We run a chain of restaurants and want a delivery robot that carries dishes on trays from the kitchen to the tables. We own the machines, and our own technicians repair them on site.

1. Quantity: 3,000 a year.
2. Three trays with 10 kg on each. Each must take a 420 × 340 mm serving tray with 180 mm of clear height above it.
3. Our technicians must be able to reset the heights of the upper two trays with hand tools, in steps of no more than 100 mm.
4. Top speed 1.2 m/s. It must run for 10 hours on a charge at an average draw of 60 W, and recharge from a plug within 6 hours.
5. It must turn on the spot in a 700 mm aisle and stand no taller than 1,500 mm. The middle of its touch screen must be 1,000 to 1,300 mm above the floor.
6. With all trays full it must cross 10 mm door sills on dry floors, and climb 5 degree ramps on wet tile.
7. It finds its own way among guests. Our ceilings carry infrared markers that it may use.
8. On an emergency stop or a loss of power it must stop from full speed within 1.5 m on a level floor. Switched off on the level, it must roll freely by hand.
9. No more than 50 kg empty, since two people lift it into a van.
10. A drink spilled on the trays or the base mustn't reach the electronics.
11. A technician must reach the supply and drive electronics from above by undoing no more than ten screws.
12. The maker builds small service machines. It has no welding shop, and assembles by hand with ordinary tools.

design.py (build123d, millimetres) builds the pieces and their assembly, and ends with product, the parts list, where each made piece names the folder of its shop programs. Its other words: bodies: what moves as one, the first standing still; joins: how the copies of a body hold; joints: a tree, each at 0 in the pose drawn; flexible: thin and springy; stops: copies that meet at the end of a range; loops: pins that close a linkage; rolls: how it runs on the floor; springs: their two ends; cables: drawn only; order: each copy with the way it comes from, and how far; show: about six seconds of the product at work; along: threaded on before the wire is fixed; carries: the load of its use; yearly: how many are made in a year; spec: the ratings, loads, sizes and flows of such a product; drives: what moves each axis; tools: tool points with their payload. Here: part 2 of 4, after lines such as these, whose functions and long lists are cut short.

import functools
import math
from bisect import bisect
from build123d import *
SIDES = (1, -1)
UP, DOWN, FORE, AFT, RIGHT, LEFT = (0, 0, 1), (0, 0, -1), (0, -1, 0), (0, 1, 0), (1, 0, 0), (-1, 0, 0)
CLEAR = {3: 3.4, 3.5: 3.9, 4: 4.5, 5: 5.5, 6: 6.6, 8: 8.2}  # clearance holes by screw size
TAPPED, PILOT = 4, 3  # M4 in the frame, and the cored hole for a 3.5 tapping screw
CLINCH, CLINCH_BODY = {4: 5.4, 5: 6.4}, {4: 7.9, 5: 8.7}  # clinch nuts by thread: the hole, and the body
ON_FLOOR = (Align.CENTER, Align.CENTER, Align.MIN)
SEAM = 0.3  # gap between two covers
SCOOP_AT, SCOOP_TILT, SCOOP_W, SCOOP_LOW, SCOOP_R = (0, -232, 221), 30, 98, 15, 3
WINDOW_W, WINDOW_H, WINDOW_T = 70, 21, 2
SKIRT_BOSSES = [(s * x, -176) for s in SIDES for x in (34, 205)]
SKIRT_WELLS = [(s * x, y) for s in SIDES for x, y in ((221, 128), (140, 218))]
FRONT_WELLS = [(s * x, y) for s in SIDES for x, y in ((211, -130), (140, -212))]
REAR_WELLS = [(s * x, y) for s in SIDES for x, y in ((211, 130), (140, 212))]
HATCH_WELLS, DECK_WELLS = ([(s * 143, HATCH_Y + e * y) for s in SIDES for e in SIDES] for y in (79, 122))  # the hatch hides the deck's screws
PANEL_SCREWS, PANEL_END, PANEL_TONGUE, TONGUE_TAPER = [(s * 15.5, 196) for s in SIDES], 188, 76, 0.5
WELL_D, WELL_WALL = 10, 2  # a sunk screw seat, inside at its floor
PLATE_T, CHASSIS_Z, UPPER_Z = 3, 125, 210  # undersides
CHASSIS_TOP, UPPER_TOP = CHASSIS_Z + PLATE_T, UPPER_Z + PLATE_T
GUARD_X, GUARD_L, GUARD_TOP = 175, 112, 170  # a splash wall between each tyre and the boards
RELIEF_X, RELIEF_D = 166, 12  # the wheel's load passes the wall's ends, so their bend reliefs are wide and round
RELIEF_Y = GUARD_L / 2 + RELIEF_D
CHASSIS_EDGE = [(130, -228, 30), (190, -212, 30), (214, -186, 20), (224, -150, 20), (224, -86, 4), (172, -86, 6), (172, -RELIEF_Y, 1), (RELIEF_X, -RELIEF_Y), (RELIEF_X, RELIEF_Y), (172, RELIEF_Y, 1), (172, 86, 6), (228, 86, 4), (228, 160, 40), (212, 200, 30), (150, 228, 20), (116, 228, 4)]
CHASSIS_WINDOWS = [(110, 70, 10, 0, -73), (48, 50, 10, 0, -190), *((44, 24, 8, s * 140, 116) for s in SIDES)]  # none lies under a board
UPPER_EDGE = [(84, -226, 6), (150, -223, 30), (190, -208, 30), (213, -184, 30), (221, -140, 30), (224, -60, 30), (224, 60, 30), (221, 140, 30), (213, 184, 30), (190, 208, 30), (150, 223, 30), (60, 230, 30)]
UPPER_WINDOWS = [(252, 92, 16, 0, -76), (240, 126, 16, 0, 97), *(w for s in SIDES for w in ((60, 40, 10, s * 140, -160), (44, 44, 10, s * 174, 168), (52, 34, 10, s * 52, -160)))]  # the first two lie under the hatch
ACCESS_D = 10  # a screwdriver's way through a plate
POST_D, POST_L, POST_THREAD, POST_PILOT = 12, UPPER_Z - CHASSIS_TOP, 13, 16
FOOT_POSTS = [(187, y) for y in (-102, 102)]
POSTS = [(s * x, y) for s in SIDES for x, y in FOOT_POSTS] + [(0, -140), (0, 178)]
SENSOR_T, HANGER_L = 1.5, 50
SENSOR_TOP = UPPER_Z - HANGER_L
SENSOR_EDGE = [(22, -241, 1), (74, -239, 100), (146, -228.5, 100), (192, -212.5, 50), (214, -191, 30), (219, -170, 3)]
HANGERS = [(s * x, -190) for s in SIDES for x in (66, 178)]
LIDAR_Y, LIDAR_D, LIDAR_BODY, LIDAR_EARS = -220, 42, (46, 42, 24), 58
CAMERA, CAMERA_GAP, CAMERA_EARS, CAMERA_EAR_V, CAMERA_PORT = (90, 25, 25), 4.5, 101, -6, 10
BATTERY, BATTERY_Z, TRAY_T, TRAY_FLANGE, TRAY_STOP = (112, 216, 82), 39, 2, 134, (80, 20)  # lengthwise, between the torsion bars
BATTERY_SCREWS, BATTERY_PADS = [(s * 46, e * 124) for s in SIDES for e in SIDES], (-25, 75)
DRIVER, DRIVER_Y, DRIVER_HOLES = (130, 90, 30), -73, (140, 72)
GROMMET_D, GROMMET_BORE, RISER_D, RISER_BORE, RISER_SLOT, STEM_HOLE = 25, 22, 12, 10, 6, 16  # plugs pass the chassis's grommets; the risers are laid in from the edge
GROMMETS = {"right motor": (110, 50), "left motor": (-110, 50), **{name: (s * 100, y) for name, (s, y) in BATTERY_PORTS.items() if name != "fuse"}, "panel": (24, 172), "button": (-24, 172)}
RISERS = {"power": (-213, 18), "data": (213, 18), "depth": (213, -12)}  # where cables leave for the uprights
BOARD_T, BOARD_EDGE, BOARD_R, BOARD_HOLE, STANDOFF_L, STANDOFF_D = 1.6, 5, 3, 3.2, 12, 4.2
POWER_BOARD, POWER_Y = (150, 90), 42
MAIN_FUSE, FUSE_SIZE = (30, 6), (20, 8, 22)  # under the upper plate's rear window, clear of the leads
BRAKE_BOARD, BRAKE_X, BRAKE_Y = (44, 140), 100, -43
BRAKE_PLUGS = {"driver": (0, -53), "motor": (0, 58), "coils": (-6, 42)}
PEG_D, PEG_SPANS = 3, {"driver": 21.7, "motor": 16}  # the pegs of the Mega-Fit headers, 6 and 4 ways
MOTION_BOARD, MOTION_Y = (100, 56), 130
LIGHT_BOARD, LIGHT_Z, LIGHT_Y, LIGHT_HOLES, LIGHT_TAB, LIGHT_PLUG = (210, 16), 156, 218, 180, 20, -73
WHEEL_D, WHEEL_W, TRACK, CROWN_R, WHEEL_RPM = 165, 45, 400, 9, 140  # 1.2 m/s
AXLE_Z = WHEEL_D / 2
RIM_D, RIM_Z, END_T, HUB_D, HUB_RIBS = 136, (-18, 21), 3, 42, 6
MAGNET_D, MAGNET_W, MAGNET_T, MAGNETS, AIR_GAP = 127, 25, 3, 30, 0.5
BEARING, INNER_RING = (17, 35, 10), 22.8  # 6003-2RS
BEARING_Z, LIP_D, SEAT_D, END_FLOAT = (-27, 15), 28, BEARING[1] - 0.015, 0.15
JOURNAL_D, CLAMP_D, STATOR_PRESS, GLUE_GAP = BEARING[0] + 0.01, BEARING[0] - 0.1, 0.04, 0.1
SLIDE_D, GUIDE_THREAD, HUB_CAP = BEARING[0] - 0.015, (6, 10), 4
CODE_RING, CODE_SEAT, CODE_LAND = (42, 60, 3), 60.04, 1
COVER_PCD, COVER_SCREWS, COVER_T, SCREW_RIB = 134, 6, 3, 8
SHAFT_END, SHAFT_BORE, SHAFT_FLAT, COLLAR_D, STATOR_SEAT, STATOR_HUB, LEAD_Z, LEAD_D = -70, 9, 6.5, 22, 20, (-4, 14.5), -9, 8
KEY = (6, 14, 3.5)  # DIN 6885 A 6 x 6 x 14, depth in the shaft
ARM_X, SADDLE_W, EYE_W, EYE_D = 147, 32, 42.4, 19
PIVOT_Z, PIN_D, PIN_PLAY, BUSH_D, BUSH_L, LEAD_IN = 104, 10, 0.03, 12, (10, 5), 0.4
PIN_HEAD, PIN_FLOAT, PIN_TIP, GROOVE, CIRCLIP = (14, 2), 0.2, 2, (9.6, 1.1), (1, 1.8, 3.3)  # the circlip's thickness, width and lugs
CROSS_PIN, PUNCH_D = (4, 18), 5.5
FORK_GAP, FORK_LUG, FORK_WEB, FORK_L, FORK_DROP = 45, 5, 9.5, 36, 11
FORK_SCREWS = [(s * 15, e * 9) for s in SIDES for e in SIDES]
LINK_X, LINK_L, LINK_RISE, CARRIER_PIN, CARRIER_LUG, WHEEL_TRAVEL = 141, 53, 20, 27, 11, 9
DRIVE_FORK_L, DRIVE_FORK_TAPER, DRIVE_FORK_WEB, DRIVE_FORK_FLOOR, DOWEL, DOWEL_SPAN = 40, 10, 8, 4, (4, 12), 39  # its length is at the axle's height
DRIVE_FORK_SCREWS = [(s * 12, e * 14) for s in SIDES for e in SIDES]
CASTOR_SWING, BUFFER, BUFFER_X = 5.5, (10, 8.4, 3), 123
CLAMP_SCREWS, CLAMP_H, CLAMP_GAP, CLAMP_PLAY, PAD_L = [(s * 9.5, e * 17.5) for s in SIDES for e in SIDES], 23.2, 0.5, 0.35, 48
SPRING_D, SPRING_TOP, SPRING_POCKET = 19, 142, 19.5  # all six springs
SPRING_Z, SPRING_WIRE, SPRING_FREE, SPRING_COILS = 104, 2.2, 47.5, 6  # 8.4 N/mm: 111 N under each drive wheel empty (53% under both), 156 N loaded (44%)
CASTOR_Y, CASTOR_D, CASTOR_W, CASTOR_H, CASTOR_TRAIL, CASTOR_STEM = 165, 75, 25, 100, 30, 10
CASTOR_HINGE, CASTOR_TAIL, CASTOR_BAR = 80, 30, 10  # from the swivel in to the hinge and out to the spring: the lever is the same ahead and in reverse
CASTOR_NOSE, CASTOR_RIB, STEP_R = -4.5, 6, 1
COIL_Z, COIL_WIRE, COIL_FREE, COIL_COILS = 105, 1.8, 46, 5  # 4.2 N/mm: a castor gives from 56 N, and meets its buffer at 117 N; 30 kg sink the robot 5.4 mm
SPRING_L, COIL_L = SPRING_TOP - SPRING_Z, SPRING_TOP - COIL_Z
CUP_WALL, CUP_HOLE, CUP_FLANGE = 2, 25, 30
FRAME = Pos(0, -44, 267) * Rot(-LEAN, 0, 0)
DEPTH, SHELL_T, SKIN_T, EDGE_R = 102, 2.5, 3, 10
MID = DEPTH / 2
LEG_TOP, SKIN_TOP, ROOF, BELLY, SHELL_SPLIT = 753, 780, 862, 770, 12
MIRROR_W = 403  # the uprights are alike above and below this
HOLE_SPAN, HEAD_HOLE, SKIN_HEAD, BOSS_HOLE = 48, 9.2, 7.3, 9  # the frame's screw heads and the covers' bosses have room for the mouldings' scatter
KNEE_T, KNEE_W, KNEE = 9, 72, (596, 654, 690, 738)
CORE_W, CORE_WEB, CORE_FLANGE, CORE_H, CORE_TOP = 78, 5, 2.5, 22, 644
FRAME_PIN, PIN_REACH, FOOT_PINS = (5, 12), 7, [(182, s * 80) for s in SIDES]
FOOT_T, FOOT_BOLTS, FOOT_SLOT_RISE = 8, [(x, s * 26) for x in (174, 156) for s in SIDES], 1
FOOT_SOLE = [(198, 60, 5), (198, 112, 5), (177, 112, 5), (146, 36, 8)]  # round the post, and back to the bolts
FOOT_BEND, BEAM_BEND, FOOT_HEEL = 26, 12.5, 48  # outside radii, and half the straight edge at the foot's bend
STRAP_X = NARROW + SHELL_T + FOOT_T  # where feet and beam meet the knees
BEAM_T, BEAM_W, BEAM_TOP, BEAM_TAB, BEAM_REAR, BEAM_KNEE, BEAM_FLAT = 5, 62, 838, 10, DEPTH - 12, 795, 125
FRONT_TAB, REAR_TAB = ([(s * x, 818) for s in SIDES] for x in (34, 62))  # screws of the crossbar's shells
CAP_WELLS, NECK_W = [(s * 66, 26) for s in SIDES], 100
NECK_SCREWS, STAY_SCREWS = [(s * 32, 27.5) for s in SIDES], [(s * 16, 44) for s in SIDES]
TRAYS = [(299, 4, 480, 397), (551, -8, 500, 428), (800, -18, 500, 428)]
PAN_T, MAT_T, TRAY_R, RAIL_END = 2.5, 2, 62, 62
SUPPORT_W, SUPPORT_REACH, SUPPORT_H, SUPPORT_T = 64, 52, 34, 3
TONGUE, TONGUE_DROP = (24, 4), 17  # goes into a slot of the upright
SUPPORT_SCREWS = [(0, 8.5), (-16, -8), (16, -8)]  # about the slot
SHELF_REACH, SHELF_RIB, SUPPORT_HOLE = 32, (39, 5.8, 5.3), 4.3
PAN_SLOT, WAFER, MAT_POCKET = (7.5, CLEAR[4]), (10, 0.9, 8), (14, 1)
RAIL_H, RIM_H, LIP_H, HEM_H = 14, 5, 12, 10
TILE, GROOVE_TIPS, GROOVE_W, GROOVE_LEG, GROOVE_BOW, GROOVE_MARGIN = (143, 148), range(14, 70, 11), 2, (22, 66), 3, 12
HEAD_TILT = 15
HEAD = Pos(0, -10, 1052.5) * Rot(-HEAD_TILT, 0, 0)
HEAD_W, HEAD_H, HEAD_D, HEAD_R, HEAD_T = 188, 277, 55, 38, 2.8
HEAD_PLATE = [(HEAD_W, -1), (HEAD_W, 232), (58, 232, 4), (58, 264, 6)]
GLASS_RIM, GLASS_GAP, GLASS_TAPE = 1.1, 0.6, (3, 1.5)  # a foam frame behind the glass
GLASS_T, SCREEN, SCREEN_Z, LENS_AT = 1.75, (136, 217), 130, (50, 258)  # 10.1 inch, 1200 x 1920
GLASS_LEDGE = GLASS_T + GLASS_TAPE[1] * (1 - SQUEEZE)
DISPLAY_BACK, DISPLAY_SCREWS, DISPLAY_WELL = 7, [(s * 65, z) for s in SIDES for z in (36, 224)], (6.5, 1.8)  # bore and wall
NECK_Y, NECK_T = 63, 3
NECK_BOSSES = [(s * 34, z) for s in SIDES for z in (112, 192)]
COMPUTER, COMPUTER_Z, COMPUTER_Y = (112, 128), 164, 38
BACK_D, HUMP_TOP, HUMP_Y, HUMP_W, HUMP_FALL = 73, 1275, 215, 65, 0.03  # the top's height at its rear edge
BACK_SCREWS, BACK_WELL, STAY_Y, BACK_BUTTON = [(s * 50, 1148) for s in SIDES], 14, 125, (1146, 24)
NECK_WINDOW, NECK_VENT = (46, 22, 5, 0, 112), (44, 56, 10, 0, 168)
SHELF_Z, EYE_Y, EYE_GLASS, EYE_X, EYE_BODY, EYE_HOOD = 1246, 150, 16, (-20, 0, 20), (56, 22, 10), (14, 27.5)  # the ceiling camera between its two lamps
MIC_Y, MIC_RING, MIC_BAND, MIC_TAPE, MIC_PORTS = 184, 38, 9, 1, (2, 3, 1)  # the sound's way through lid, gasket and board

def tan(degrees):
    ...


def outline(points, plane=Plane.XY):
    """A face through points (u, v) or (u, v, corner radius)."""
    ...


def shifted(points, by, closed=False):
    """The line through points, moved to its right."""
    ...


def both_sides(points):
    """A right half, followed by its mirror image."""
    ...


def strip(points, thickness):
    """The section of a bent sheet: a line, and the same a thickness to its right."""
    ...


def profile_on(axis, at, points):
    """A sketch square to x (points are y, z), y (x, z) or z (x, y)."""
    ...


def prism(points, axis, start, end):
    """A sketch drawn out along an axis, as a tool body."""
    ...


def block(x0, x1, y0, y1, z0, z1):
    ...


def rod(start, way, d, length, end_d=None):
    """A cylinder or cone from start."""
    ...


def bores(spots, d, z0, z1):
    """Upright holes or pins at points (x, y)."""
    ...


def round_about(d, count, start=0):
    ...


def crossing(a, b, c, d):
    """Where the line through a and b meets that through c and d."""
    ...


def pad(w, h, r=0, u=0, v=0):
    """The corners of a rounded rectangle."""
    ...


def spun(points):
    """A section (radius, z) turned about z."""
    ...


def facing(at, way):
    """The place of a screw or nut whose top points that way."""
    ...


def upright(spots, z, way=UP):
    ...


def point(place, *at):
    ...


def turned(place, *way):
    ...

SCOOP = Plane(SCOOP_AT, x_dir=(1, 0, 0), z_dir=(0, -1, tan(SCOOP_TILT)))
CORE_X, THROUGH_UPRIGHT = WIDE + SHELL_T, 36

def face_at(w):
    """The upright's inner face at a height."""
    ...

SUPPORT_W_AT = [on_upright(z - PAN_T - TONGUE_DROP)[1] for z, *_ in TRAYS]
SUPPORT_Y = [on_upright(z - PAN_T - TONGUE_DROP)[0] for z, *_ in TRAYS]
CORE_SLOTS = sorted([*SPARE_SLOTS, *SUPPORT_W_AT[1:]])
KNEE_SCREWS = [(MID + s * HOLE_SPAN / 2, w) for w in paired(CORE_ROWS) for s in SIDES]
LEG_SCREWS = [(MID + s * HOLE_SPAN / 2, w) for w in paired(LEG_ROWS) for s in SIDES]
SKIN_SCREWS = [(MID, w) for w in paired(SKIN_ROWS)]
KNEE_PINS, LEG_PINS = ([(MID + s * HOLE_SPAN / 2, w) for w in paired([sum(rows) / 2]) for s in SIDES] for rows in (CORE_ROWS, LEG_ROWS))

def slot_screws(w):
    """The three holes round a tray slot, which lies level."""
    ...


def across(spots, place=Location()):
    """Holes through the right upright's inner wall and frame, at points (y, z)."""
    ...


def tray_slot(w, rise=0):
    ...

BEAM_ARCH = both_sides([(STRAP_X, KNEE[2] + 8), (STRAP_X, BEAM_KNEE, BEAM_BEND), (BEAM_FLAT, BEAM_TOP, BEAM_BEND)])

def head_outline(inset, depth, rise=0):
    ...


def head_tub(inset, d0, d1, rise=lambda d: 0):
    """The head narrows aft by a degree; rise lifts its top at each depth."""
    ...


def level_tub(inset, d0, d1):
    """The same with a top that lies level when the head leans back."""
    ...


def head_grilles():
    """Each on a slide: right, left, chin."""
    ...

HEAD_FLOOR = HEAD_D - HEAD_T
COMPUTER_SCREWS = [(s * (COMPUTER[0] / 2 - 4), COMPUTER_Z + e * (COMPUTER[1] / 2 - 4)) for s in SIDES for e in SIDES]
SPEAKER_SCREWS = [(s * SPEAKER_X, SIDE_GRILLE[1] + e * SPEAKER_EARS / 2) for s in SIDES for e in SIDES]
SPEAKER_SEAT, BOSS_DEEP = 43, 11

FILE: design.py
@functools.cache
def head_shell():
    with BuildPart() as shell:
        add(level_tub(0, 0, HEAD_D))
        add(head_tub(HEAD_T, -1, HEAD_D + 1), mode=Mode.SUBTRACT)
        loft([head_outline(HEAD_T + step, d, (d + lead) * tan(HEAD_TILT)) for d, step, lead in ((-1, 1.7, 4), (HEAD_D + 1, 1.1, 0.5))], ruled=True, mode=Mode.SUBTRACT)  # hollows the rising top
        add(prism(both_sides(HEAD_PLATE), "y", HEAD_FLOOR, HEAD_D) & level_tub(HEAD_T / 2, 0, HEAD_D + 1))  # the floor, open at the top
        add(head_tub(GLASS_RIM, -1, GLASS_LEDGE), mode=Mode.SUBTRACT)  # rebate for the glass and its gasket
        extrude(profile_on("y", HEAD_FLOOR, pad(*NECK_WINDOW)), HEAD_T, AFT, mode=Mode.SUBTRACT)  # cable way
        with Locations(*(facing((x, NECK_Y, z), FORE) for x, z in NECK_BOSSES)):  # screwed from behind, so that the head comes off whole
            Cone(4.2, 4.4, NECK_Y - HEAD_D + 1, align=ON_FLOOR)
            with Locations((0, 0, NECK_Y - HEAD_D + 1)):
                Cone(3.6, 3.5, BOSS_DEEP + 2 - (NECK_Y - HEAD_D + 1), align=ON_FLOOR)
            Cone(PILOT / 2, PILOT / 2 - 0.15, BOSS_DEEP, align=ON_FLOOR, mode=Mode.SUBTRACT)
        for spots, seat in ((COMPUTER_SCREWS, COMPUTER_Y + BOARD_T), (SPEAKER_SCREWS, SPEAKER_SEAT)):  # bosses for 2.9 tapping screws
            with Locations(*(facing((x, seat, z), AFT) for x, z in spots)):
                Cone(3, 3.2, HEAD_FLOOR - seat + 1, align=ON_FLOOR)
                Cone(1.2, 1.1, HEAD_FLOOR - seat + 0.5, align=ON_FLOOR, mode=Mode.SUBTRACT)
        (bore, wall), deep = DISPLAY_WELL, HEAD_D - DISPLAY_BACK
        with Locations(*(facing((x, DISPLAY_BACK, z), AFT) for x, z in DISPLAY_SCREWS)):  # wells for the display's screws
            Cone(bore / 2 + wall, bore / 2 + wall + deep * tan(1), deep - 1, align=ON_FLOOR)
            Cylinder(CLEAR[3] / 2, WELL_WALL, align=ON_FLOOR, mode=Mode.SUBTRACT)
            with Locations((0, 0, WELL_WALL)):
                Cone(bore / 2, bore / 2 + deep * tan(1), deep, align=ON_FLOOR, mode=Mode.SUBTRACT)
    return shell.part


def make_head_housing():
    with BuildPart() as housing:
        add(head_shell())
        add([slot for side in head_grilles() for slot in side], mode=Mode.SUBTRACT)
    return housing.part


def faceted(faces, inset):
    """The solid behind planes (a point, the way out), each given for the right side and mirrored."""
    solid = block(-150, 150, 0, 260, 1050, 1330)
    for (x, y, z), (a, b, c) in faces:
        for s in SIDES[:1 + (a != 0)]:
            solid = solid.split(Plane((s * x, y, z), z_dir=(s * a, b, c)).offset(-inset), Keep.BOTTOM)
    return solid


def head_back_body(inset):
    """A rounded lid behind the screen, and a hump of two faceted tiers; it stands as in the robot, and draws aft."""
    front = (point(HEAD, 0, HEAD_D + 4, 0), turned(HEAD, 0, -1, 0))
    upper = [front, ((0, HUMP_Y, 1250), AFT), ((0, HUMP_Y, HUMP_TOP), (0, HUMP_FALL, 1)), ((HUMP_W / 2, HUMP_Y, 1250), (95, 51, 0)), ((83, 110, 1200), (1, 0.03, 0)),
             ((0, HUMP_Y, 1225), (0, 15, -12)), ((0, 203, 1210), (0, 16, -87))]
    lower = [front, (point(HEAD, 0, 156, 0), turned(HEAD, 0, 1, 0)), (point(HEAD, HUMP_W / 2 - 1, 156, 0), turned(HEAD, 76, 48, 0)), ((80, 90, 1200), (1, 0.03, 0)), ((0, 0, 1232), UP)]
    with BuildPart() as lid:
        add(head_tub(1 + inset, HEAD_D + 0.2 - inset, BACK_D - inset, lambda d: HEAD_D * tan(HEAD_TILT)))
        fillet(lid.faces().sort_by(Axis.Y)[-1].edges(), 11 - inset)
    with BuildPart() as body:
        add(HEAD * lid.part)
        for tier in (upper, lower):
            solid = faceted(tier, inset)
            add(solid.fillet(4.5 - inset, [e for e in solid.edges() if point(HEAD.inverse(), *e.center())[1] > BACK_D and (tier is upper or 1100 < e.center().Z < 1200)]))
    return body.part


def under_lid(y):
    """The underside of the hump's top, facing up."""
    return Plane((0, y, HUMP_TOP + (HUMP_Y - y) * HUMP_FALL), x_dir=RIGHT, z_dir=(0, HUMP_FALL, 1)).offset(-SHELL_T).location


MIC_SEAT, MICS = under_lid(MIC_Y), round_about(MIC_RING, 6, 30)


def head_back_openings():
    """On a slide that draws up: a window each for the ceiling camera and its lamps, and six microphone holes."""
    low, high = HUMP_TOP - SHELL_T - 1, HUMP_TOP + 4
    return bores([(x, EYE_Y) for x in EYE_X], EYE_GLASS + 0.1, low, high) + bores([point(MIC_SEAT, x, y, 0)[:2] for x, y in MICS], MIC_PORTS[0], low, high)


@functools.cache
def head_back_shell():
    outside = head_back_body(0)
    high, d = BACK_BUTTON
    face = point(HEAD, 0, 156, 0)[1] + (high - point(HEAD, 0, 156, 0)[2]) * tan(HEAD_TILT)
    with BuildPart() as back:
        add(outside)
        add(head_back_body(SHELL_T), mode=Mode.SUBTRACT)
        add(FRAME * block(-200, 200, -100, 200, 700, ROOF + SEAM), mode=Mode.SUBTRACT)
        add([rod((x, STAY_Y, z), AFT, BACK_WELL + 2 * WELL_WALL, 60, BACK_WELL + 2 * WELL_WALL + 2.1) & head_back_body(SHELL_T / 2) for x, z in BACK_SCREWS])
        add([rod((x, STAY_Y + WELL_WALL, z), AFT, BACK_WELL, 70, BACK_WELL + 2.4).fuse(rod((x, STAY_Y - 1, z), AFT, CLEAR[4], 4)) for x, z in BACK_SCREWS], mode=Mode.SUBTRACT)
        seat = Plane((0, face - 0.9, high), z_dir=turned(HEAD, 0, 1, 0))
        with BuildSketch(seat):
            Circle(d / 2)
            Circle(d / 2 - 2, mode=Mode.SUBTRACT)
            SlotOverall(d - 8, 2.5, 45)
        extrude(amount=3, dir=AFT, mode=Mode.SUBTRACT)
    return back.part


def make_head_back():
    with BuildPart() as back:
        add(head_back_shell())
        add(head_back_openings(), mode=Mode.SUBTRACT)
    return back.part


def make_eye_window():
    """An infrared filter; camera and lamps have one each, so that no light creeps across."""
    with BuildPart() as window:
        Cylinder(EYE_GLASS / 2, WINDOW_T, align=ON_FLOOR)
    return window.part


def make_display():
    """Cover glass, touch panel and a metal back with four M3 threads. The glass floats on its gasket; with four screws out, it lifts off the computer."""
    with BuildPart() as display:
        extrude(head_outline(GLASS_RIM + GLASS_GAP, 0), GLASS_T, AFT)
        extrude(profile_on("y", 1, pad(SCREEN[0] + 8, SCREEN[1] + 12, 1, 0, SCREEN_Z)), DISPLAY_BACK - 1, AFT)
        with Locations(*(facing((x, DISPLAY_BACK, z), AFT) for x, z in DISPLAY_SCREWS)):
            Hole(3 / 2, DISPLAY_BACK - 2)
        extrude(profile_on("y", 0, pad(*SCREEN, 1, 0, SCREEN_Z)), 0.1, AFT, mode=Mode.SUBTRACT)
        with Locations(facing((LENS_AT[0], 0, LENS_AT[1]), FORE)):
            Hole(3, 4)
    return display.part


def gasket_line(inset):
    inset += GLASS_RIM + GLASS_GAP
    return pad(HEAD_W - 2 * inset, HEAD_H - 2 * inset, HEAD_R - inset, 0, HEAD_H / 2)


def make_display_gasket():
    """Self-adhesive foam on the back of the glass; it takes up 0.3 either way between the ledge and the display's wells"""
    wide, thick = GLASS_TAPE
    with BuildPart() as gasket:
        extrude(profile_on("z", 0, gasket_line(0)), thick, UP)
        extrude(profile_on("z", 0, gasket_line(wide)), thick, UP, mode=Mode.SUBTRACT)
    return gasket.part


def make_microphone_gasket():
    """Foam with adhesive on both faces: it holds the board under the lid, and seals each port to its own hole"""
    with BuildPart() as gasket:
        with BuildSketch():
            Circle((MIC_RING + MIC_BAND) / 2)
            Circle((MIC_RING - MIC_BAND) / 2, mode=Mode.SUBTRACT)
            with Locations(*MICS):
                Circle(MIC_PORTS[1] / 2, mode=Mode.SUBTRACT)
        extrude(amount=MIC_TAPE)
    return gasket.part


# ---- Trays, about the middle of the pan's top

SHELF_PITCH = (SUPPORT_Y[2] - TRAYS[2][1]) - (SUPPORT_Y[1] - TRAYS[1][1])


def tray_screws(tier):
    return [(s * (face_at(SUPPORT_W_AT[tier]) - SHELF_REACH), SUPPORT_Y[tier] - TRAYS[tier][1] + e * SHELF_PITCH / 2) for s in SIDES for e in (-1, 1)]


def pan_slots(tier):
    """Both upper tiers share one pan and mat, and each uses two of its three slots a side."""
    return tray_screws(tier) + tray_screws(2)[1::2] * (tier > 0)


def tray_pan(tier):
    """Side flanges fold up, end flanges down."""
    *_, length, width = TRAYS[tier]
    x, y, r = width / 2 - MAT_T - 0.1, length / 2 - MAT_T - 0.1, 2 * PAN_T
    sides = strip(both_sides([(-x, RAIL_H - MAT_T - 0.1), (-x, -PAN_T, r)]), -PAN_T)
    ends = strip(both_sides([(-y, -HEM_H), (-y, 0, r)]), PAN_T)
    with BuildPart() as pan:
        with BuildSketch():
            RectangleRounded(2 * (x - r), 2 * (y - r), TRAY_R - 6)
        extrude(amount=-PAN_T)
        extrude(profile_on("y", 0, sides), length / 2 - RAIL_END - 3, AFT, both=True)
        extrude(profile_on("x", 0, ends), width / 2 - TRAY_R - 3, RIGHT, both=True)
        with BuildSketch(), Locations(*pan_slots(tier)):
            SlotOverall(*PAN_SLOT)
        extrude(amount=-PAN_T, mode=Mode.SUBTRACT)
    return pan.part


def make_upper_pan():
    return tray_pan(1)


def make_bottom_pan():
    return tray_pan(0)


def chevron(tip):
    """A groove with two hollow legs that points along x; the innermost is shorter, and makes a diamond with its opposite."""
    size = min(1, (tip - 1.5 * GROOVE_W) / GROOVE_LEG[0])
    back, out = (size * v for v in GROOVE_LEG)
    flanks = [[Edge.make_three_point_arc((x, 0), (x - back / 2 - size * GROOVE_BOW, e * out / 2), (x - back, e * out)) for x in (tip - GROOVE_W / 2, tip + GROOVE_W / 2)] for e in SIDES]
    return Face(Wire([edge for a, b in flanks for edge in (a, b, Edge.make_line(a @ 1, b @ 1))]))


def mat_pattern(length, width, lands):
    """Anti-slip grooves: three by three tiles of nested chevrons round a diamond, each turned a quarter from its neighbour. They stop short of the lands over the screws."""
    field = outline(pad(width - 2 * GROOVE_MARGIN, length - 2 * GROOVE_MARGIN, TRAY_R - GROOVE_MARGIN)) - [Pos(at) * Face(Wire.make_circle(MAT_POCKET[0] / 2 + 1)) for at in lands]
    tiles = [Pos(i * TILE[0], j * TILE[1]) * Rot(0, 0, 90 * (i + j) + turn) for i in (-1, 0, 1) for j in (-1, 0, 1) for turn in (0, 180)]
    grooves = Compound([tile * chevron(tip) for tile in tiles for tip in GROOVE_TIPS]) & field
    return [Pos(0, 0, MAT_T - 0.5) * face for face in grooves.faces() if face.area > 5 * GROOVE_W]


def mat_notch(tier):
    """Where the mat's side gives way to the upright."""
    *_, length, width = TRAYS[tier]
    y0, y1 = (-50, 66) if tier == 0 else (-2, 166)
    return [block(s * (width / 2 - MAT_T - 0.15), s * 300, y0, y1, -20, 20) for s in SIDES]


def tray_mat(tier):
    """A silicone cover with a rim, that slips over the pan's flanges."""
    *_, length, width = TRAYS[tier]
    rail, ends = 2 * MAT_T + PAN_T + 0.3, length / 2 - RAIL_END
    lip = [(88, RIM_H - 1), (84, RIM_H + 0.5, 6), (72, LIP_H, 10)] if tier else [(131, RIM_H - 1), (131, LIP_H, 2)]
    with BuildPart() as mat:
        with BuildSketch(Plane.XY.offset(RIM_H)):
            RectangleRounded(width, length, TRAY_R)
        extrude(amount=-RIM_H - HEM_H - 2)
        for s in SIDES:
            extrude(profile_on("x", s * width / 2, both_sides([(ends, 0), (ends, RAIL_H, 2)])), rail, (-s, 0, 0))
            extrude(profile_on("y", s * length / 2, both_sides(lip)), 4, (0, -s, 0))
        with BuildSketch(Plane.XY.offset(MAT_T)):
            RectangleRounded(width - 2 * rail, length - 8, TRAY_R - 5)
        extrude(amount=RIM_H + 1 - MAT_T, mode=Mode.SUBTRACT)
        with BuildSketch():  # room for the pan
            RectangleRounded(width - 2 * MAT_T, length - 2 * MAT_T, TRAY_R - MAT_T)
        extrude(amount=-2 * HEM_H, mode=Mode.SUBTRACT)
        with Locations(*((s * (width - rail) / 2, 0) for s in SIDES)):  # and for its side flanges
            Box(rail - 2 * MAT_T, 2 * ends - 5, RAIL_H - MAT_T, align=ON_FLOOR, mode=Mode.SUBTRACT)
        with BuildSketch(Plane.XY.offset(-HEM_H)):  # the corners hang lower
            Rectangle(2 * width, 2 * ends)
            Rectangle(width - 2 * TRAY_R, 2 * length)
        extrude(amount=-HEM_H, mode=Mode.SUBTRACT)
        add(mat_notch(tier), mode=Mode.SUBTRACT)
        with Locations(*pan_slots(tier)):
            Cylinder(MAT_POCKET[0] / 2, MAT_POCKET[1], align=ON_FLOOR, mode=Mode.SUBTRACT)
        extrude(mat_pattern(length, width, pan_slots(tier)), 1, UP, mode=Mode.SUBTRACT)
    return mat.part


def make_upper_mat():
    return tray_mat(1)


def make_bottom_mat():
    return tray_mat(0)


def support_casting(stock=(0, 0)):
    """A wall plate, a ribbed shelf and two gussets; x counts from the upright's face, z from the pan's underside. Stock lies on the shelf's root and tip."""
    half, tip = SUPPORT_W / 2, -SUPPORT_REACH
    outside = [profile_on("x", x, both_sides([(wide, low, 1), (wide, high)])) for x, wide, low, high in ((0, half, -SUPPORT_H, stock[0]), (tip, half - 0.8, 1 - SUPPORT_H, stock[1]))]
    pocket = [profile_on("x", x, pad(2 * wide, 80, 1, 0, high - 40)) for x, wide, high in ((-SUPPORT_T, half - 4, -4.5), (tip - 1, half - 2.8, -3.3))]
    tongue = [profile_on("x", x, pad(TONGUE[0] - d, TONGUE[1] - d, (TONGUE[1] - d) / 2 - 0.1, 0, -TONGUE_DROP)) for x, d in ((0, -0.3), (6, 0.4))]
    long, root, end = SHELF_RIB
    with BuildPart() as support:
        loft(outside, ruled=True)
        loft(pocket, ruled=True, mode=Mode.SUBTRACT)
        for s in SIDES:
            loft([profile_on("x", x, [(s * y, z) for y, z in ((inner, -2), (inner, -deep), (half - 2, -deep), (half - 2, -2))])
                  for x, inner, deep in ((1 - SUPPORT_T, SHELF_PITCH / 2 - 5.5, root), (-long, SHELF_PITCH / 2 - 4.8, end))], ruled=True)
        extrude(profile_on("y", 0, [(-SUPPORT_T - 1, -SUPPORT_H - 1), (tip - 1, -4.5), (tip - 1, -SUPPORT_H - 1)]), half, AFT, both=True, mode=Mode.SUBTRACT)
        loft(tongue, ruled=True)
    return support.part


SHELF_HOLES = [(-SHELF_REACH, s * SHELF_PITCH / 2) for s in SIDES]


def make_tray_support():
    with BuildPart() as support:
        add(support_casting())
        with Locations(*(facing((0, y, z - TONGUE_DROP), RIGHT) for y, z in SUPPORT_SCREWS)):
            Hole(SUPPORT_HOLE / 2, SUPPORT_T)
        with Locations(*upright(SHELF_HOLES, 0)):
            Hole(TAPPED / 2, SHELF_RIB[1])
    return support.part


# ---- Chassis

CORNERS = [(s, e) for s in SIDES for e in (-1, 1)]  # right front, right rear, left front, left rear
LINK_Y, SPRING_Y = -CARRIER_PIN - LINK_L, CLAMP_H / 2 + CLAMP_GAP - SHAFT_FLAT

PIVOTS = [(s * (ARM_X - CASTOR_HINGE), e * CASTOR_Y) for s, e in CORNERS]
FORK_HOLES = [(s * LINK_X + a, LINK_Y + b) for s in SIDES for a, b in DRIVE_FORK_SCREWS] + [(x + b, y + a) for x, y in PIVOTS for a, b in FORK_SCREWS]
FORK_DOWELS = [(e * DOWEL_SPAN / 2, 0) for e in SIDES]
DOWELS = [(s * LINK_X + a, LINK_Y + b) for s in SIDES for a, b in FORK_DOWELS]
CUPS = [(s * ARM_X, SPRING_Y) for s in SIDES] + [(s * (ARM_X + CASTOR_TAIL), e * CASTOR_Y) for s, e in CORNERS]
DRIVER_SCREWS = [(s * DRIVER_HOLES[0] / 2, DRIVER_Y + e * DRIVER_HOLES[1] / 2) for s, e in CORNERS]
FOOT_HOLES, FOOT_DOWELS = ([(s * x, y) for s in SIDES for x, y in spots] for spots in (FOOT_BOLTS, FOOT_PINS))
LIDAR_SCREWS = [(s * LIDAR_EARS / 2, LIDAR_Y) for s in SIDES]
CAMERA_SEAT = SCOOP.offset(-CAMERA_GAP - CAMERA[2])


def board_holes(size, y=0):
    return [(s * (size[0] / 2 - BOARD_EDGE), y + e * (size[1] / 2 - BOARD_EDGE)) for s, e in CORNERS]


STANDOFFS = board_holes(POWER_BOARD, POWER_Y) + board_holes(MOTION_BOARD, MOTION_Y) + [(s * BRAKE_X + x, y) for s in SIDES for x, y in board_holes(BRAKE_BOARD, BRAKE_Y)]
ACCESS = [(x, y) for x, y in STANDOFFS if not any(abs(x - u) < wide / 2 and abs(y - v) < long / 2 for wide, long, _, u, v in UPPER_WINDOWS)]  # board screws under no window


def make_chassis_plate():
    rear = LIGHT_Y - 2 * PLATE_T
    guard = strip([(GUARD_X - 4 * PLATE_T, CHASSIS_Z), (GUARD_X, CHASSIS_Z, 2 * PLATE_T), (GUARD_X, GUARD_TOP)], -PLATE_T)
    tab = strip([(rear - 5, CHASSIS_Z), (LIGHT_Y, CHASSIS_Z, 2 * PLATE_T), (LIGHT_Y, LIGHT_Z + LIGHT_BOARD[1] / 2)], -PLATE_T)
    holes = ((FORK_HOLES, CLEAR[5]), (POSTS, CLEAR[6]), (SKIRT_BOSSES, CLEAR[3.5]), (SKIRT_WELLS + PANEL_SCREWS, CLINCH[4]), (DRIVER_SCREWS, 3), (BATTERY_SCREWS, CLINCH[5]), (STANDOFFS, STANDOFF_D),
             (DOWELS, DOWEL[0]), (PIVOTS, PUNCH_D), (GROMMETS.values(), GROMMET_D), (CUPS, CUP_HOLE), ([(s * ARM_X, e * CASTOR_Y) for s, e in CORNERS], STEM_HOLE),
             ([(s * RELIEF_X, e * (RELIEF_Y - RELIEF_D / 2)) for s, e in CORNERS], RELIEF_D))
    with BuildPart() as plate:
        with BuildSketch(Plane.XY.offset(CHASSIS_Z)):
            add(outline(both_sides([*CHASSIS_EDGE, (CHASSIS_EDGE[-1][0], rear, 3)])))
            for *size, x, y in CHASSIS_WINDOWS:
                with Locations((x, y)):
                    RectangleRounded(*size, mode=Mode.SUBTRACT)
        extrude(amount=PLATE_T, dir=UP)
        extrude([profile_on("x", (s * LIGHT_HOLES - LIGHT_TAB) / 2, tab) for s in SIDES], LIGHT_TAB, RIGHT)
        extrude([profile_on("y", 0, [(s * x, *rest) for x, *rest in guard]) for s in SIDES], GUARD_L / 2, AFT, both=True)
        with Locations(*(facing((s * LIGHT_HOLES / 2, LIGHT_Y, LIGHT_Z), AFT) for s in SIDES)):
            Hole(3 / 2, PLATE_T)
        for spots, d in holes:
            with Locations(*upright(spots, CHASSIS_TOP)):
                Hole(d / 2, PLATE_T)
    return plate.part


def make_upper_plate():
    """Carries the frame; a tab at the front holds the depth camera."""
    tip, above = (tuple(CAMERA_SEAT.from_local_coords((0, v)))[1:] for v in (-16, 0))
    bend = crossing(tip, above, (0, UPPER_TOP), (1, UPPER_TOP))
    front = bend[0] + 2 * PLATE_T * tan((90 - SCOOP_TILT) / 2)
    with BuildPart() as plate:
        with BuildSketch(Plane.XY.offset(UPPER_Z)):
            add(outline(both_sides([(UPPER_EDGE[0][0], front, 6), *UPPER_EDGE])))
            for *size, x, y in UPPER_WINDOWS:
                with Locations((x, y)):
                    RectangleRounded(*size, mode=Mode.SUBTRACT)
            for x, y in RISERS.values():
                with Locations((x + math.copysign(RISER_D, x), y)):
                    Rectangle(2 * RISER_D, RISER_SLOT, mode=Mode.SUBTRACT)
        extrude(amount=PLATE_T, dir=UP)
        extrude(profile_on("x", 0, strip([tip, (*bend, 2 * PLATE_T), (front + 5, UPPER_TOP)], PLATE_T)), CAMERA_EARS / 2 + 6, RIGHT, both=True)
        with Locations(*(CAMERA_SEAT.location * Pos(s * CAMERA_EARS / 2, CAMERA_EAR_V) for s in SIDES)):
            Hole(3 / 2, PLATE_T)
        for spots, d in ((POSTS + FOOT_HOLES, CLEAR[6]), (FOOT_DOWELS, FRAME_PIN[0]), (FRONT_WELLS + REAR_WELLS + DECK_WELLS + HATCH_WELLS, CLINCH[4]), (HANGERS, CLEAR[3]), (RISERS.values(), RISER_D), (ACCESS, ACCESS_D)):
            with Locations(*upright(spots, UPPER_TOP)):
                Hole(d / 2, PLATE_T)
    return plate.part


def make_sensor_plate():
    """The ceiling of the lidar's slot."""
    notch = SENSOR_EDGE[0][0]
    with BuildPart() as plate:
        extrude(profile_on("z", SENSOR_TOP, both_sides([(notch, LIDAR_Y + notch, notch - 1), *SENSOR_EDGE])), SENSOR_T, DOWN)
        with Locations(*upright(HANGERS + LIDAR_SCREWS, SENSOR_TOP)):
            Hole(CLEAR[3] / 2, SENSOR_T)
    return plate.part


def make_post():
    with BuildPart() as post:
        Cylinder(POST_D / 2, POST_L, align=ON_FLOOR)
        chamfer(post.edges().filter_by(GeomType.CIRCLE), 0.5)
        with Locations(facing((0, 0, 0), DOWN), facing((0, 0, POST_L), UP)):  # M6
            Hole(6 / 2, POST_THREAD)
            Hole(5 / 2, POST_PILOT)
    return post.part


def make_battery_tray():
    """A hat section with a low stop at each side, under the battery's plugs and fuse."""
    low, side, r = BATTERY_Z - TRAY_T, BATTERY[1] / 2 + 2 * TRAY_T + 0.5, 2 * TRAY_T
    half, (wide, high) = BATTERY[0] / 2, TRAY_STOP
    hat = both_sides([(TRAY_FLANGE, CHASSIS_Z - TRAY_T), (side, CHASSIS_Z - TRAY_T, TRAY_T), (side, low, r)])
    with BuildPart() as tray:
        extrude(profile_on("x", 0, strip(hat, TRAY_T)), half, RIGHT, both=True)
        extrude(profile_on("y", 0, strip(both_sides([(half + r, BATTERY_Z + high), (half + r, low, r)]), TRAY_T)), wide / 2, AFT, both=True)
        with Locations(*upright(BATTERY_SCREWS, CHASSIS_Z)):
            Hole(CLEAR[5] / 2, TRAY_T)
    return tray.part


def bare_board(size, holes):
    with BuildPart() as board:
        with BuildSketch():
            RectangleRounded(*size, BOARD_R)
        extrude(amount=BOARD_T)
        with Locations(*holes):
            Hole(BOARD_HOLE / 2)
    return board.part


def make_power_board():
    """The main blade fuse in its socket, the on/off latch, the motor rail's relay with its precharge, the charge input, and converters for 12 V and 5 V."""
    with BuildPart() as board:
        add(bare_board(POWER_BOARD, board_holes(POWER_BOARD)))
        with Locations((*MAIN_FUSE, BOARD_T)):
            Box(*FUSE_SIZE, align=ON_FLOOR)
    return board.part


def make_brake_board():
    """Relays that take a motor off the driver, brake it through resistors, then short it; a latching one frees it for pushing."""
    with BuildPart() as board:
        add(bare_board(BRAKE_BOARD, board_holes(BRAKE_BOARD)))
        with Locations(*((s * span / 2, BRAKE_PLUGS[name][1] - PEG_D) for name, span in PEG_SPANS.items() for s in SIDES)):
            Hole(PEG_D / 2)
    return board.part


def make_motion_board():
    """Microcontroller, inertial unit and CAN transceiver."""
    return bare_board(MOTION_BOARD, board_holes(MOTION_BOARD))


def make_light_board():
    return bare_board(LIGHT_BOARD, [(s * LIGHT_HOLES / 2, 0) for s in SIDES])


# ---- Suspension, about each pivot

FORK_ROOF = CHASSIS_Z - FORK_WEB - PIVOT_Z
FORK_HALF = FORK_GAP / 2 + FORK_LUG
BUFFER_Z = CHASSIS_Z - BUFFER[2]
ARM_SWING = math.degrees(math.asin(WHEEL_TRAVEL / LINK_L))
CARRIER_HALF = BUFFER_Z - WHEEL_TRAVEL - AXLE_Z
CARRIER_SCREWS = [(ARM_X - LINK_X + x, z) for x, z in CLAMP_SCREWS]
EYE_ENDS = [facing((s * EYE_W / 2, 0, 0), (s, 0, 0)) for s in SIDES]


def pin_holes(spots, d=PIN_D):
    """At points (y, z): both lugs are reamed in line, with a lead-in at the first."""
    r, mouth = d / 2, -FORK_HALF
    section = [(0, mouth), (r + LEAD_IN, mouth), (r, mouth + LEAD_IN), (r, FORK_HALF), (0, FORK_HALF)]
    return [facing((0, y, z), RIGHT) * spun(section) for y, z in spots]


def make_fork():
    """Carries a castor's arm on the torsion bar, in a short flanged bush in each lug."""
    gap, top = FORK_GAP / 2, CHASSIS_Z - PIVOT_Z
    with BuildPart() as fork:
        extrude(profile_on("y", 0, both_sides([(gap, FORK_ROOF, 0.8), (gap, -FORK_DROP, 1), (FORK_HALF, -FORK_DROP, 1), (FORK_HALF, top, 1)])), FORK_L / 2, AFT, both=True)
        add(pin_holes([(0, 0)], BUSH_D), mode=Mode.SUBTRACT)
        for spots, d in ((FORK_SCREWS, 5), ([(0, 0)], PUNCH_D)):
            with Locations(*upright(spots, top)):
                Hole(d / 2, FORK_WEB)
    return fork.part


BAR_HALF, BAR_CHAMFER = CASTOR_Y + FORK_HALF + PIN_TIP, 1


def make_torsion_bar():
    """The hinge of both castor arms on one side. They sink together under a load, but 37 N/mm hold one against the other, so the robot hardly pitches."""
    with BuildPart() as bar:
        Cylinder((PIN_D - PIN_PLAY) / 2, 2 * BAR_HALF)
        chamfer(bar.edges().filter_by(GeomType.CIRCLE), BAR_CHAMFER)
        with Locations(*(facing((0, 0, e * CASTOR_Y), AFT) for e in SIDES)):
            Cylinder(CROSS_PIN[0] / 2, 2 * PIN_D, mode=Mode.SUBTRACT)
    return bar.part


DRIVE_FORK_TOP = CHASSIS_Z - AXLE_Z


def drive_fork_tube(length):
    """The hollow extrusion; the rear edge of its floor lies where the lower arm's droop ends."""
    gap, under = FORK_GAP / 2, -LINK_RISE - EYE_D / 2 / math.cos(math.radians(ARM_SWING))
    floor = crossing((0, under), (1, under - tan(ARM_SWING)), (DRIVE_FORK_L / 2, 0), (DRIVE_FORK_L / 2 + tan(DRIVE_FORK_TAPER), 1))[1]
    with BuildPart() as tube:
        extrude(profile_on("y", 0, both_sides([(FORK_HALF, floor - DRIVE_FORK_FLOOR, 1), (FORK_HALF, DRIVE_FORK_TOP, 1)])), length / 2, AFT, both=True)
        extrude(profile_on("y", 0, both_sides([(gap, floor, 0.8), (gap, DRIVE_FORK_TOP - DRIVE_FORK_WEB, 0.8)])), length / 2, AFT, both=True, mode=Mode.SUBTRACT)
    return tube.part


def make_drive_fork():
    """A closed box for both drive arms, about the axle's height; it narrows downward to let the front castor swivel."""
    side = both_sides([(DRIVE_FORK_L / 2 + z * tan(DRIVE_FORK_TAPER), z) for z in (-DRIVE_FORK_TOP, DRIVE_FORK_TOP)])
    with BuildPart() as fork:
        add(drive_fork_tube(2 * DRIVE_FORK_L))
        extrude(profile_on("x", 0, side), FORK_HALF, RIGHT, both=True, mode=Mode.INTERSECT)
        add(pin_holes([(0, e * LINK_RISE) for e in SIDES]), mode=Mode.SUBTRACT)
        for spots, d in ((DRIVE_FORK_SCREWS, 5), (FORK_DOWELS, DOWEL[0])):
            with Locations(*upright(spots, DRIVE_FORK_TOP)):
                Hole(d / 2, DRIVE_FORK_WEB)
    return fork.part


def make_drive_arm():
    """One of a wheel's two parallel links, about its front eye."""
    with BuildPart() as arm:
        extrude(profile_on("x", 0, pad(LINK_L + EYE_D, EYE_D, EYE_D / 2, LINK_L / 2)), EYE_W / 2, RIGHT, both=True)
        with Locations(*(Pos(0, y) * end for y in (0, LINK_L) for end in EYE_ENDS)):  # H7, for a flanged bush from each side
            CounterSinkHole(BUSH_D / 2, BUSH_D / 2 + LEAD_IN, EYE_W, 90)
    return arm.part


def make_wheel_carrier():
    """An upright channel about the axle: the arms lie between its lugs, the shaft's flat on its back, and its top meets the buffer."""
    gap, tip = FORK_GAP / 2, -CARRIER_PIN - CARRIER_LUG
    with BuildPart() as carrier:
        extrude(profile_on("z", 0, both_sides([(gap, -SHAFT_FLAT - FORK_WEB, 0.8), (gap, tip, 1), (FORK_HALF, tip, 1), (FORK_HALF, -SHAFT_FLAT, 0.5)])), CARRIER_HALF, UP, both=True)
        add(pin_holes([(-CARRIER_PIN, e * LINK_RISE) for e in SIDES]), mode=Mode.SUBTRACT)
        with Locations(*(facing((x, -SHAFT_FLAT, z), AFT) for x, z in CARRIER_SCREWS)):
            Hole(5 / 2, FORK_WEB)
    return carrier.part


def make_saddle():
    """Draws the motor shaft's flat against the carrier, and seats the spring over the axle; about the shaft, with y up."""
    r, top = (CLAMP_D + CLAMP_PLAY) / 2, SHAFT_FLAT - CLAMP_GAP
    with BuildPart() as saddle:
        extrude(profile_on("x", 0, both_sides([(PAD_L / 2, top - CLAMP_H, 1), (PAD_L / 2, top, 1), (r, top, 0.8), (r, -CLAMP_D / 2, r)])), SADDLE_W / 2, RIGHT, both=True)
        with Locations(*upright(CLAMP_SCREWS, top)):
            Hole(CLEAR[5] / 2, CLAMP_H)
        with Locations(facing((0, PAD_L / 2, -SPRING_Y), AFT)):
            Hole(SPRING_POCKET / 2, AXLE_Z + PAD_L / 2 - SPRING_Z)
    return saddle.part


CASTOR_LOW, COIL_Y, RIB_Y = CASTOR_H - PIVOT_Z, CASTOR_HINGE + CASTOR_TAIL, CASTOR_HINGE + BUFFER_X - ARM_X
CASTOR_ENDS = (-EYE_D / 2 - 2, COIL_Y + SPRING_POCKET / 2 + 2.25)
RIB_Z = (BUFFER_Z - PIVOT_Z) / math.cos(math.radians(CASTOR_SWING)) - (RIB_Y + CASTOR_RIB / 2) * tan(CASTOR_SWING)


def make_castor_arm():
    """Reaches outward from the torsion bar, to which it is pinned; its nose rests under the fork, and its rib meets the buffer."""
    r, top, (start, end), near, far = EYE_D / 2, CASTOR_LOW + CASTOR_BAR, CASTOR_ENDS, RIB_Y - CASTOR_RIB / 2, RIB_Y + CASTOR_RIB / 2
    section = [(start, -r), (r, -r), (r, CASTOR_LOW, STEP_R), (end, CASTOR_LOW), (end, top), (far, top, STEP_R), (far, RIB_Z), (near, RIB_Z), (near, r, STEP_R),
               (CASTOR_NOSE, r, STEP_R), (CASTOR_NOSE, FORK_ROOF), (start, FORK_ROOF)]
    with BuildPart() as arm:
        extrude(profile_on("x", 0, section), EYE_W / 2, RIGHT, both=True)
        with Locations(*EYE_ENDS):  # H7
            CounterSinkHole(PIN_D / 2, PIN_D / 2 + LEAD_IN, EYE_W, 90)
        with Locations((0, 0, r)):
            Hole(CROSS_PIN[0] / 2, EYE_D)
        with Locations((0, CASTOR_HINGE, top)):
            Hole(CASTOR_STEM / 2, CASTOR_BAR)
        with Locations((0, COIL_Y, top)):
            Hole(SPRING_POCKET / 2, top - (COIL_Z - PIVOT_Z))
    return arm.part


def make_spring_cup():
    """Rises through the chassis; its flange lies below z = 0."""
    r, high = CUP_HOLE / 2 - 0.15, SPRING_TOP - CHASSIS_Z
    with BuildPart() as cup:
        revolve(profile_on("y", 0, [(0, high), (SPRING_D / 2 + 0.4, high, 0.4), (r - CUP_WALL + 0.3, -CUP_WALL, 0.5), (CUP_FLANGE / 2, -CUP_WALL), (CUP_FLANGE / 2, 0), (r, 0), (r, PLATE_T - 0.2), (r - 0.6, high + CUP_WALL, 2), (0, high + CUP_WALL)]), Axis.Z)
    return cup.part


def coil(d, wire, length):
    with BuildPart() as spring:
        Cylinder(d / 2, length, align=ON_FLOOR)
        Cylinder(d / 2 - wire, length, align=ON_FLOOR, mode=Mode.SUBTRACT)
    return spring.part


def make_drive_spring():
    return coil(SPRING_D, SPRING_WIRE, SPRING_L)


def make_castor_spring():
    return coil(SPRING_D, COIL_WIRE, COIL_L)


# ---- Hub motor: z runs outward along the axle from the wheel's middle, y forward

RIM_SCREWS = round_about(COVER_PCD, COVER_SCREWS)
RIM_THREAD, BORE_END = 9, LEAD_Z + LEAD_D / 2
FLAT_END = LINK_X + FORK_HALF - TRACK / 2
HUB_END = BEARING_Z[1] + BEARING[2] + HUB_CAP + 1.5
SHAFT_TIP = BEARING_Z[1] + BEARING[2] - 0.5
KEY_Z = sum(STATOR_HUB) / 2


def rim_outside(past=0):
    """The rim with a degree of draft; its six screw ribs key the tyre."""
    low, length = RIM_Z[0] - past, RIM_Z[1] - RIM_Z[0] + past
    grow, taper = 2 * past * tan(1), 2 * (RIM_Z[1] - RIM_Z[0]) * tan(1)
    return [rod((x, y, low), UP, d + grow, length, d - taper) for x, y, d in [(0, 0, RIM_D), *((x, y, SCREW_RIB) for x, y in RIM_SCREWS)]]


def shell_casting(stock=0):
    """Stock lies on the rim's face, in both seats and in the open hub, which are cast with draft."""
    end, top = RIM_Z[1] - END_T, BEARING_Z[1] + BEARING[2]
    rim, seat, draft = MAGNET_D / 2 - stock, SEAT_D / 2 - stock, stock > 0
    room = [(0, HUB_END), (LIP_D / 2 - stock - 0.2 * draft, HUB_END), (LIP_D / 2 - stock, top - stock), (seat - 0.4 * draft, top - stock), (seat, BEARING_Z[1]), (HUB_D / 2 - 0.2, BEARING_Z[1]), (HUB_D / 2, end, 1),
            (MAGNET_D / 2 - 1.8, end, 1.5), (MAGNET_D / 2 - 1.5, MAGNET_W / 2 - stock), (rim - 0.6 * draft, MAGNET_W / 2 - stock), (rim, RIM_Z[0] - 2), (0, RIM_Z[0] - 2)]
    with BuildPart() as shell:
        add(rim_outside(stock))
        revolve(profile_on("y", 0, [(0, end), (HUB_D / 2 + 0.3, end), (HUB_D / 2, top + 2.5, 2), (LIP_D / 2 + 3.2, top + 2.5, 1), (LIP_D / 2 + 3, HUB_END, 1), (0, HUB_END)]), Axis.Z)
        revolve(profile_on("y", 0, room), Axis.Z, mode=Mode.SUBTRACT)
        with PolarLocations(0, HUB_RIBS, 30):
            add(prism([(-1.6, end + 0.5), (-1.4, BEARING_Z[1] + 0.6), (1.4, BEARING_Z[1] + 0.6), (1.6, end + 0.5)], "x", HUB_D / 2 - 1, MAGNET_D / 2 - 0.5))
    return shell.part


def make_hub_shell():
    with BuildPart() as shell:
        add(shell_casting())
        with Locations(*upright(RIM_SCREWS, RIM_Z[0], DOWN)):  # M3
            Hole(3 / 2, RIM_THREAD)
            Hole(2.5 / 2, RIM_THREAD + 1.5)
        chamfer([e for e in shell.edges().filter_by(GeomType.CIRCLE) if (round(2 * e.radius), round(e.center().Z)) in ((MAGNET_D, RIM_Z[0]), (BEARING[1], BEARING_Z[1]))], 0.3)
    return shell.part


COVER_D, SPIGOT_H = COVER_PCD + SCREW_RIB, 3


def cover_casting(stock=0):
    face, seat, bottom = RIM_Z[0], SEAT_D / 2 - stock, BEARING_Z[0]
    spigot, draft, recess, land = MAGNET_D / 2 - 0.02 + stock, stock > 0, CODE_SEAT / 2, face + CODE_LAND + stock
    section = [(LIP_D / 2, bottom - 2), (HUB_D / 2, bottom - 2, 1.5), (HUB_D / 2 + 0.3, face - COVER_T, 1.5), (COVER_D / 2 + stock, face - COVER_T), (COVER_D / 2 + stock - 0.2 * draft, face + stock), (spigot, face + stock),
               (spigot - 0.2 * draft, face + SPIGOT_H), (MAGNET_D / 2 - 2.5, face + SPIGOT_H), (MAGNET_D / 2 - 2.8, face, 1), (recess + 2.8, face, 1), (recess + 2.6, face + SPIGOT_H),
               (recess - stock, face + SPIGOT_H), (recess - stock - 0.1 * draft, land), (seat, land), (seat - 0.4 * draft, bottom + stock), (LIP_D / 2 + 0.15, bottom + stock)]
    with BuildPart() as cover:
        revolve(profile_on("y", 0, section), Axis.Z)
    return cover.part


def make_hub_cover():
    with BuildPart() as cover:
        add(cover_casting())
        with Locations(*upright(RIM_SCREWS, RIM_Z[0])):
            Hole(CLEAR[3] / 2, COVER_T)
        mouths = ((MAGNET_D, SPIGOT_H), (CODE_RING[1], SPIGOT_H), (BEARING[1], CODE_LAND))
        chamfer([e for e in cover.edges().filter_by(GeomType.CIRCLE) if (round(2 * e.radius), round(e.center().Z) - RIM_Z[0]) in mouths], 0.3)
    return cover.part


def make_tyre():
    half, lip = WHEEL_W / 2, COVER_D / 2 + 0.5
    with BuildPart() as tyre:
        revolve(profile_on("y", 0, [(lip, -half), (WHEEL_D / 2, -half, CROWN_R), (WHEEL_D / 2, half, CROWN_R), (lip, half), (RIM_D / 2 - 2, RIM_Z[1] - 1), (RIM_D / 2 - 2, RIM_Z[0] + 0.1), (lip - 0.2, RIM_Z[0] + 0.1)]), Axis.Z)
        add(rim_outside(), mode=Mode.SUBTRACT)
    return tyre.part


def shaft_profile():
    """Radius and z from the clamped end: clamp, journal, collar, stator seat, journal."""
    clamp, seat, collar, hub = CLAMP_D / 2, JOURNAL_D / 2, COLLAR_D / 2, (STATOR_SEAT + STATOR_PRESS) / 2
    start, step, shoulder = BEARING_Z[0] - 1, BEARING_Z[0] + BEARING[2], BEARING_Z[1] - END_FLOAT
    return [(clamp - 0.5, SHAFT_END), (clamp, SHAFT_END + 0.5), (clamp, start - 1), (seat, start), (seat, step), (collar, step), (collar, STATOR_HUB[0]), (hub, STATOR_HUB[0]), (hub, shoulder - 0.4), (hub - 0.4, shoulder),
            (SLIDE_D / 2, shoulder), (SLIDE_D / 2, SHAFT_TIP - 0.5), (SLIDE_D / 2 - 0.5, SHAFT_TIP)]


def key_floor():
    return profile_on("y", STATOR_SEAT / 2 - KEY[2], pad(KEY[0], KEY[1], KEY[0] / 2, 0, KEY_Z))


def make_motor_shaft():
    """Hollow for the leads, with a flat for the clamp and a keyway for the stator."""
    with BuildPart() as shaft:
        bore = [(0, BORE_END + SHAFT_BORE / 2 * tan(20)), (SHAFT_BORE / 2, BORE_END), (SHAFT_BORE / 2, SHAFT_END)]
        revolve(profile_on("y", 0, [*bore, *shaft_profile(), (0, SHAFT_TIP)]), Axis.Z)
        with Locations((0, SHAFT_FLAT, SHAFT_END)):
            Box(COLLAR_D, COLLAR_D, FLAT_END - SHAFT_END, align=(Align.CENTER, Align.MIN, Align.MIN), mode=Mode.SUBTRACT)
        extrude(key_floor(), KEY[0], AFT, mode=Mode.SUBTRACT)
        with Locations(facing((0, COLLAR_D / 2, LEAD_Z), AFT)):
            Hole(LEAD_D / 2, COLLAR_D)
        d, deep = GUIDE_THREAD
        with Locations((0, 0, SHAFT_TIP)):
            Hole(d / 2, deep)
            Hole((d - 1) / 2, deep + 3)
    return shaft.part


# ---- Frame under the covers

def frame_yz(v, w):
    return point(FRAME, 0, v, w)[1:]


def head_yz(depth, high):
    return point(HEAD, 0, depth, high)[1:]


def make_right_foot():
    """Its web leans with the upright; its sole is bolted to the upper plate, and reaches to both posts."""
    top, (front, rear) = 2 * MIRROR_W - KNEE[2] - 8, (MID + s * KNEE_W / 2 for s in (-1, 1))
    knuckles = [crossing(frame_yz(v, 0), frame_yz(v, 1), (0, UPPER_TOP + FOOT_BEND + 3), (1, UPPER_TOP + FOOT_BEND + 3)) for v in (front, rear)]
    side = [(knuckles[0][0], UPPER_Z), (knuckles[1][0], UPPER_Z), knuckles[1], (*frame_yz(rear, top), 5), (*frame_yz(front, top), 5), knuckles[0]]
    heel = STRAP_X - FOOT_BEND
    half = [(heel, FOOT_HEEL, 5), *FOOT_SOLE]
    with BuildPart() as foot:
        extrude(profile_on("y", 0, strip([(heel - 5, UPPER_TOP), (STRAP_X, UPPER_TOP, FOOT_BEND), (STRAP_X, 400)], -FOOT_T)), DEPTH, AFT, both=True)
        extrude(profile_on("x", STRAP_X, side), 4 * FOOT_T, RIGHT, both=True, mode=Mode.INTERSECT)
        extrude(profile_on("z", UPPER_TOP, [*half, *((x, -y, r) for x, y, r in half[::-1])]), FOOT_T, UP)
        for spots, d in ((FOOT_BOLTS + FOOT_POSTS, CLEAR[6]), (FOOT_PINS, FRAME_PIN[0])):
            with Locations(*upright(spots, UPPER_TOP + FOOT_T)):
                Hole(d / 2, FOOT_T)
        for spots, d in ((LEG_SCREWS + SKIN_SCREWS, CLEAR[4]), (LEG_PINS, FRAME_PIN[0]), (slot_screws(SUPPORT_W_AT[0]), TAPPED)):
            with Locations(*across(spots, FRAME)):
                Hole(d / 2, THROUGH_UPRIGHT)
        extrude(FRAME * tray_slot(SUPPORT_W_AT[0], FOOT_SLOT_RISE), THROUGH_UPRIGHT, RIGHT, mode=Mode.SUBTRACT)
    return foot.part


def make_left_foot():
    with BuildPart() as foot:
        add(make_right_foot())
        mirror(about=Plane.YZ, mode=Mode.REPLACE)
    return foot.part

def make_knee():
    """Steps from the core in to the beam; turned over, down to the foot."""
    line = [(CORE_X + CORE_WEB, KNEE[0], 0.5), (CORE_X + CORE_WEB, KNEE[1], 10), (STRAP_X, KNEE[2], 20), (STRAP_X, KNEE[3], 0.5)]
    outside = [(x, w, r) for (x, w, _), r in zip(shifted(line, KNEE_T), (0.5, 20, 10, 0.5))]
    with BuildPart() as knee:
        extrude(profile_on("y", MID, [*line, *outside[::-1]]), KNEE_W / 2, AFT, both=True)
        for spots, d in ((KNEE_SCREWS + LEG_SCREWS, TAPPED), (KNEE_PINS + LEG_PINS, FRAME_PIN[0]), (SKIN_SCREWS[1:2], BOSS_HOLE)):
            with Locations(*across(spots)):
                Hole(d / 2, THROUGH_UPRIGHT)
    return knee.part


def make_right_core():
    """An extruded channel, slotted and tapped for the tray supports at every height."""
    half, tip = CORE_W / 2, CORE_X + CORE_H
    section = [(CORE_X + CORE_WEB, half - CORE_FLANGE, 0.5), (tip, half - CORE_FLANGE, 1), (tip, half, 1), (CORE_X, half, 1.5)]
    with BuildPart() as core:
        extrude(profile_on("z", MIRROR_W, [(x, MID + s * v, r) for s in SIDES for x, v, r in section[::s]]), CORE_TOP - MIRROR_W, UP, both=True)
        for spots, d in ((KNEE_SCREWS + SKIN_SCREWS, CLEAR[4]), (KNEE_PINS, FRAME_PIN[0]), ([p for w in CORE_SLOTS for p in slot_screws(w)], TAPPED)):
            with Locations(*across(spots)):
                Hole(d / 2, THROUGH_UPRIGHT)
        extrude([tray_slot(w) for w in CORE_SLOTS], THROUGH_UPRIGHT, RIGHT, mode=Mode.SUBTRACT)
    return core.part


def make_left_core():
    with BuildPart() as core:
        add(make_right_core())
        mirror(about=Plane.YZ, mode=Mode.REPLACE)
    return core.part


def make_cross_beam():
    """An arch of plate, with a tab at front and rear for the crossbar's shells."""
    r = BEAM_BEND
    with BuildPart() as beam:
        extrude(profile_on("y", MID, strip(BEAM_ARCH, -BEAM_T)), BEAM_W / 2, AFT, both=True)
        for v, way, screws, d in ((BEAM_TAB, 1, FRONT_TAB, TAPPED), (BEAM_REAR, -1, REAR_TAB, CLEAR[3.5])):
            x, w = screws[0]
            extrude(profile_on("z", BEAM_TOP, pad(2 * (x + 10 + BEAM_T), 2 * (r + BEAM_T), 2, 0, v)), BEAM_T, DOWN, mode=Mode.SUBTRACT)  # relief on each side of the tab
            extrude(profile_on("x", 0, strip([(v, w - 10), (v, BEAM_TOP, r), (v + way * 2 * r, BEAM_TOP)], way * BEAM_T)), x + 10, RIGHT, both=True)
            with Locations(*(facing((x, v, w), FORE) for x, w in screws)):
                Hole(d / 2, BEAM_T)
        for spots, d in ((LEG_SCREWS + SKIN_SCREWS, CLEAR[4]), (LEG_PINS, FRAME_PIN[0])):
            with Locations(*(facing((s * STRAP_X, v, w), (s, 0, 0)) for s in SIDES for v, w in spots)):
                Hole(d / 2, BEAM_T)
        for spots, d in ((NECK_SCREWS + STAY_SCREWS, CLEAR[5]), (CAP_WELLS, TAPPED)):
            with Locations(*upright(spots, BEAM_TOP)):
                Hole(d / 2, BEAM_T)
    return beam.part


ON_BEAM = (frame_yz(0, BEAM_TOP), frame_yz(DEPTH, BEAM_TOP))
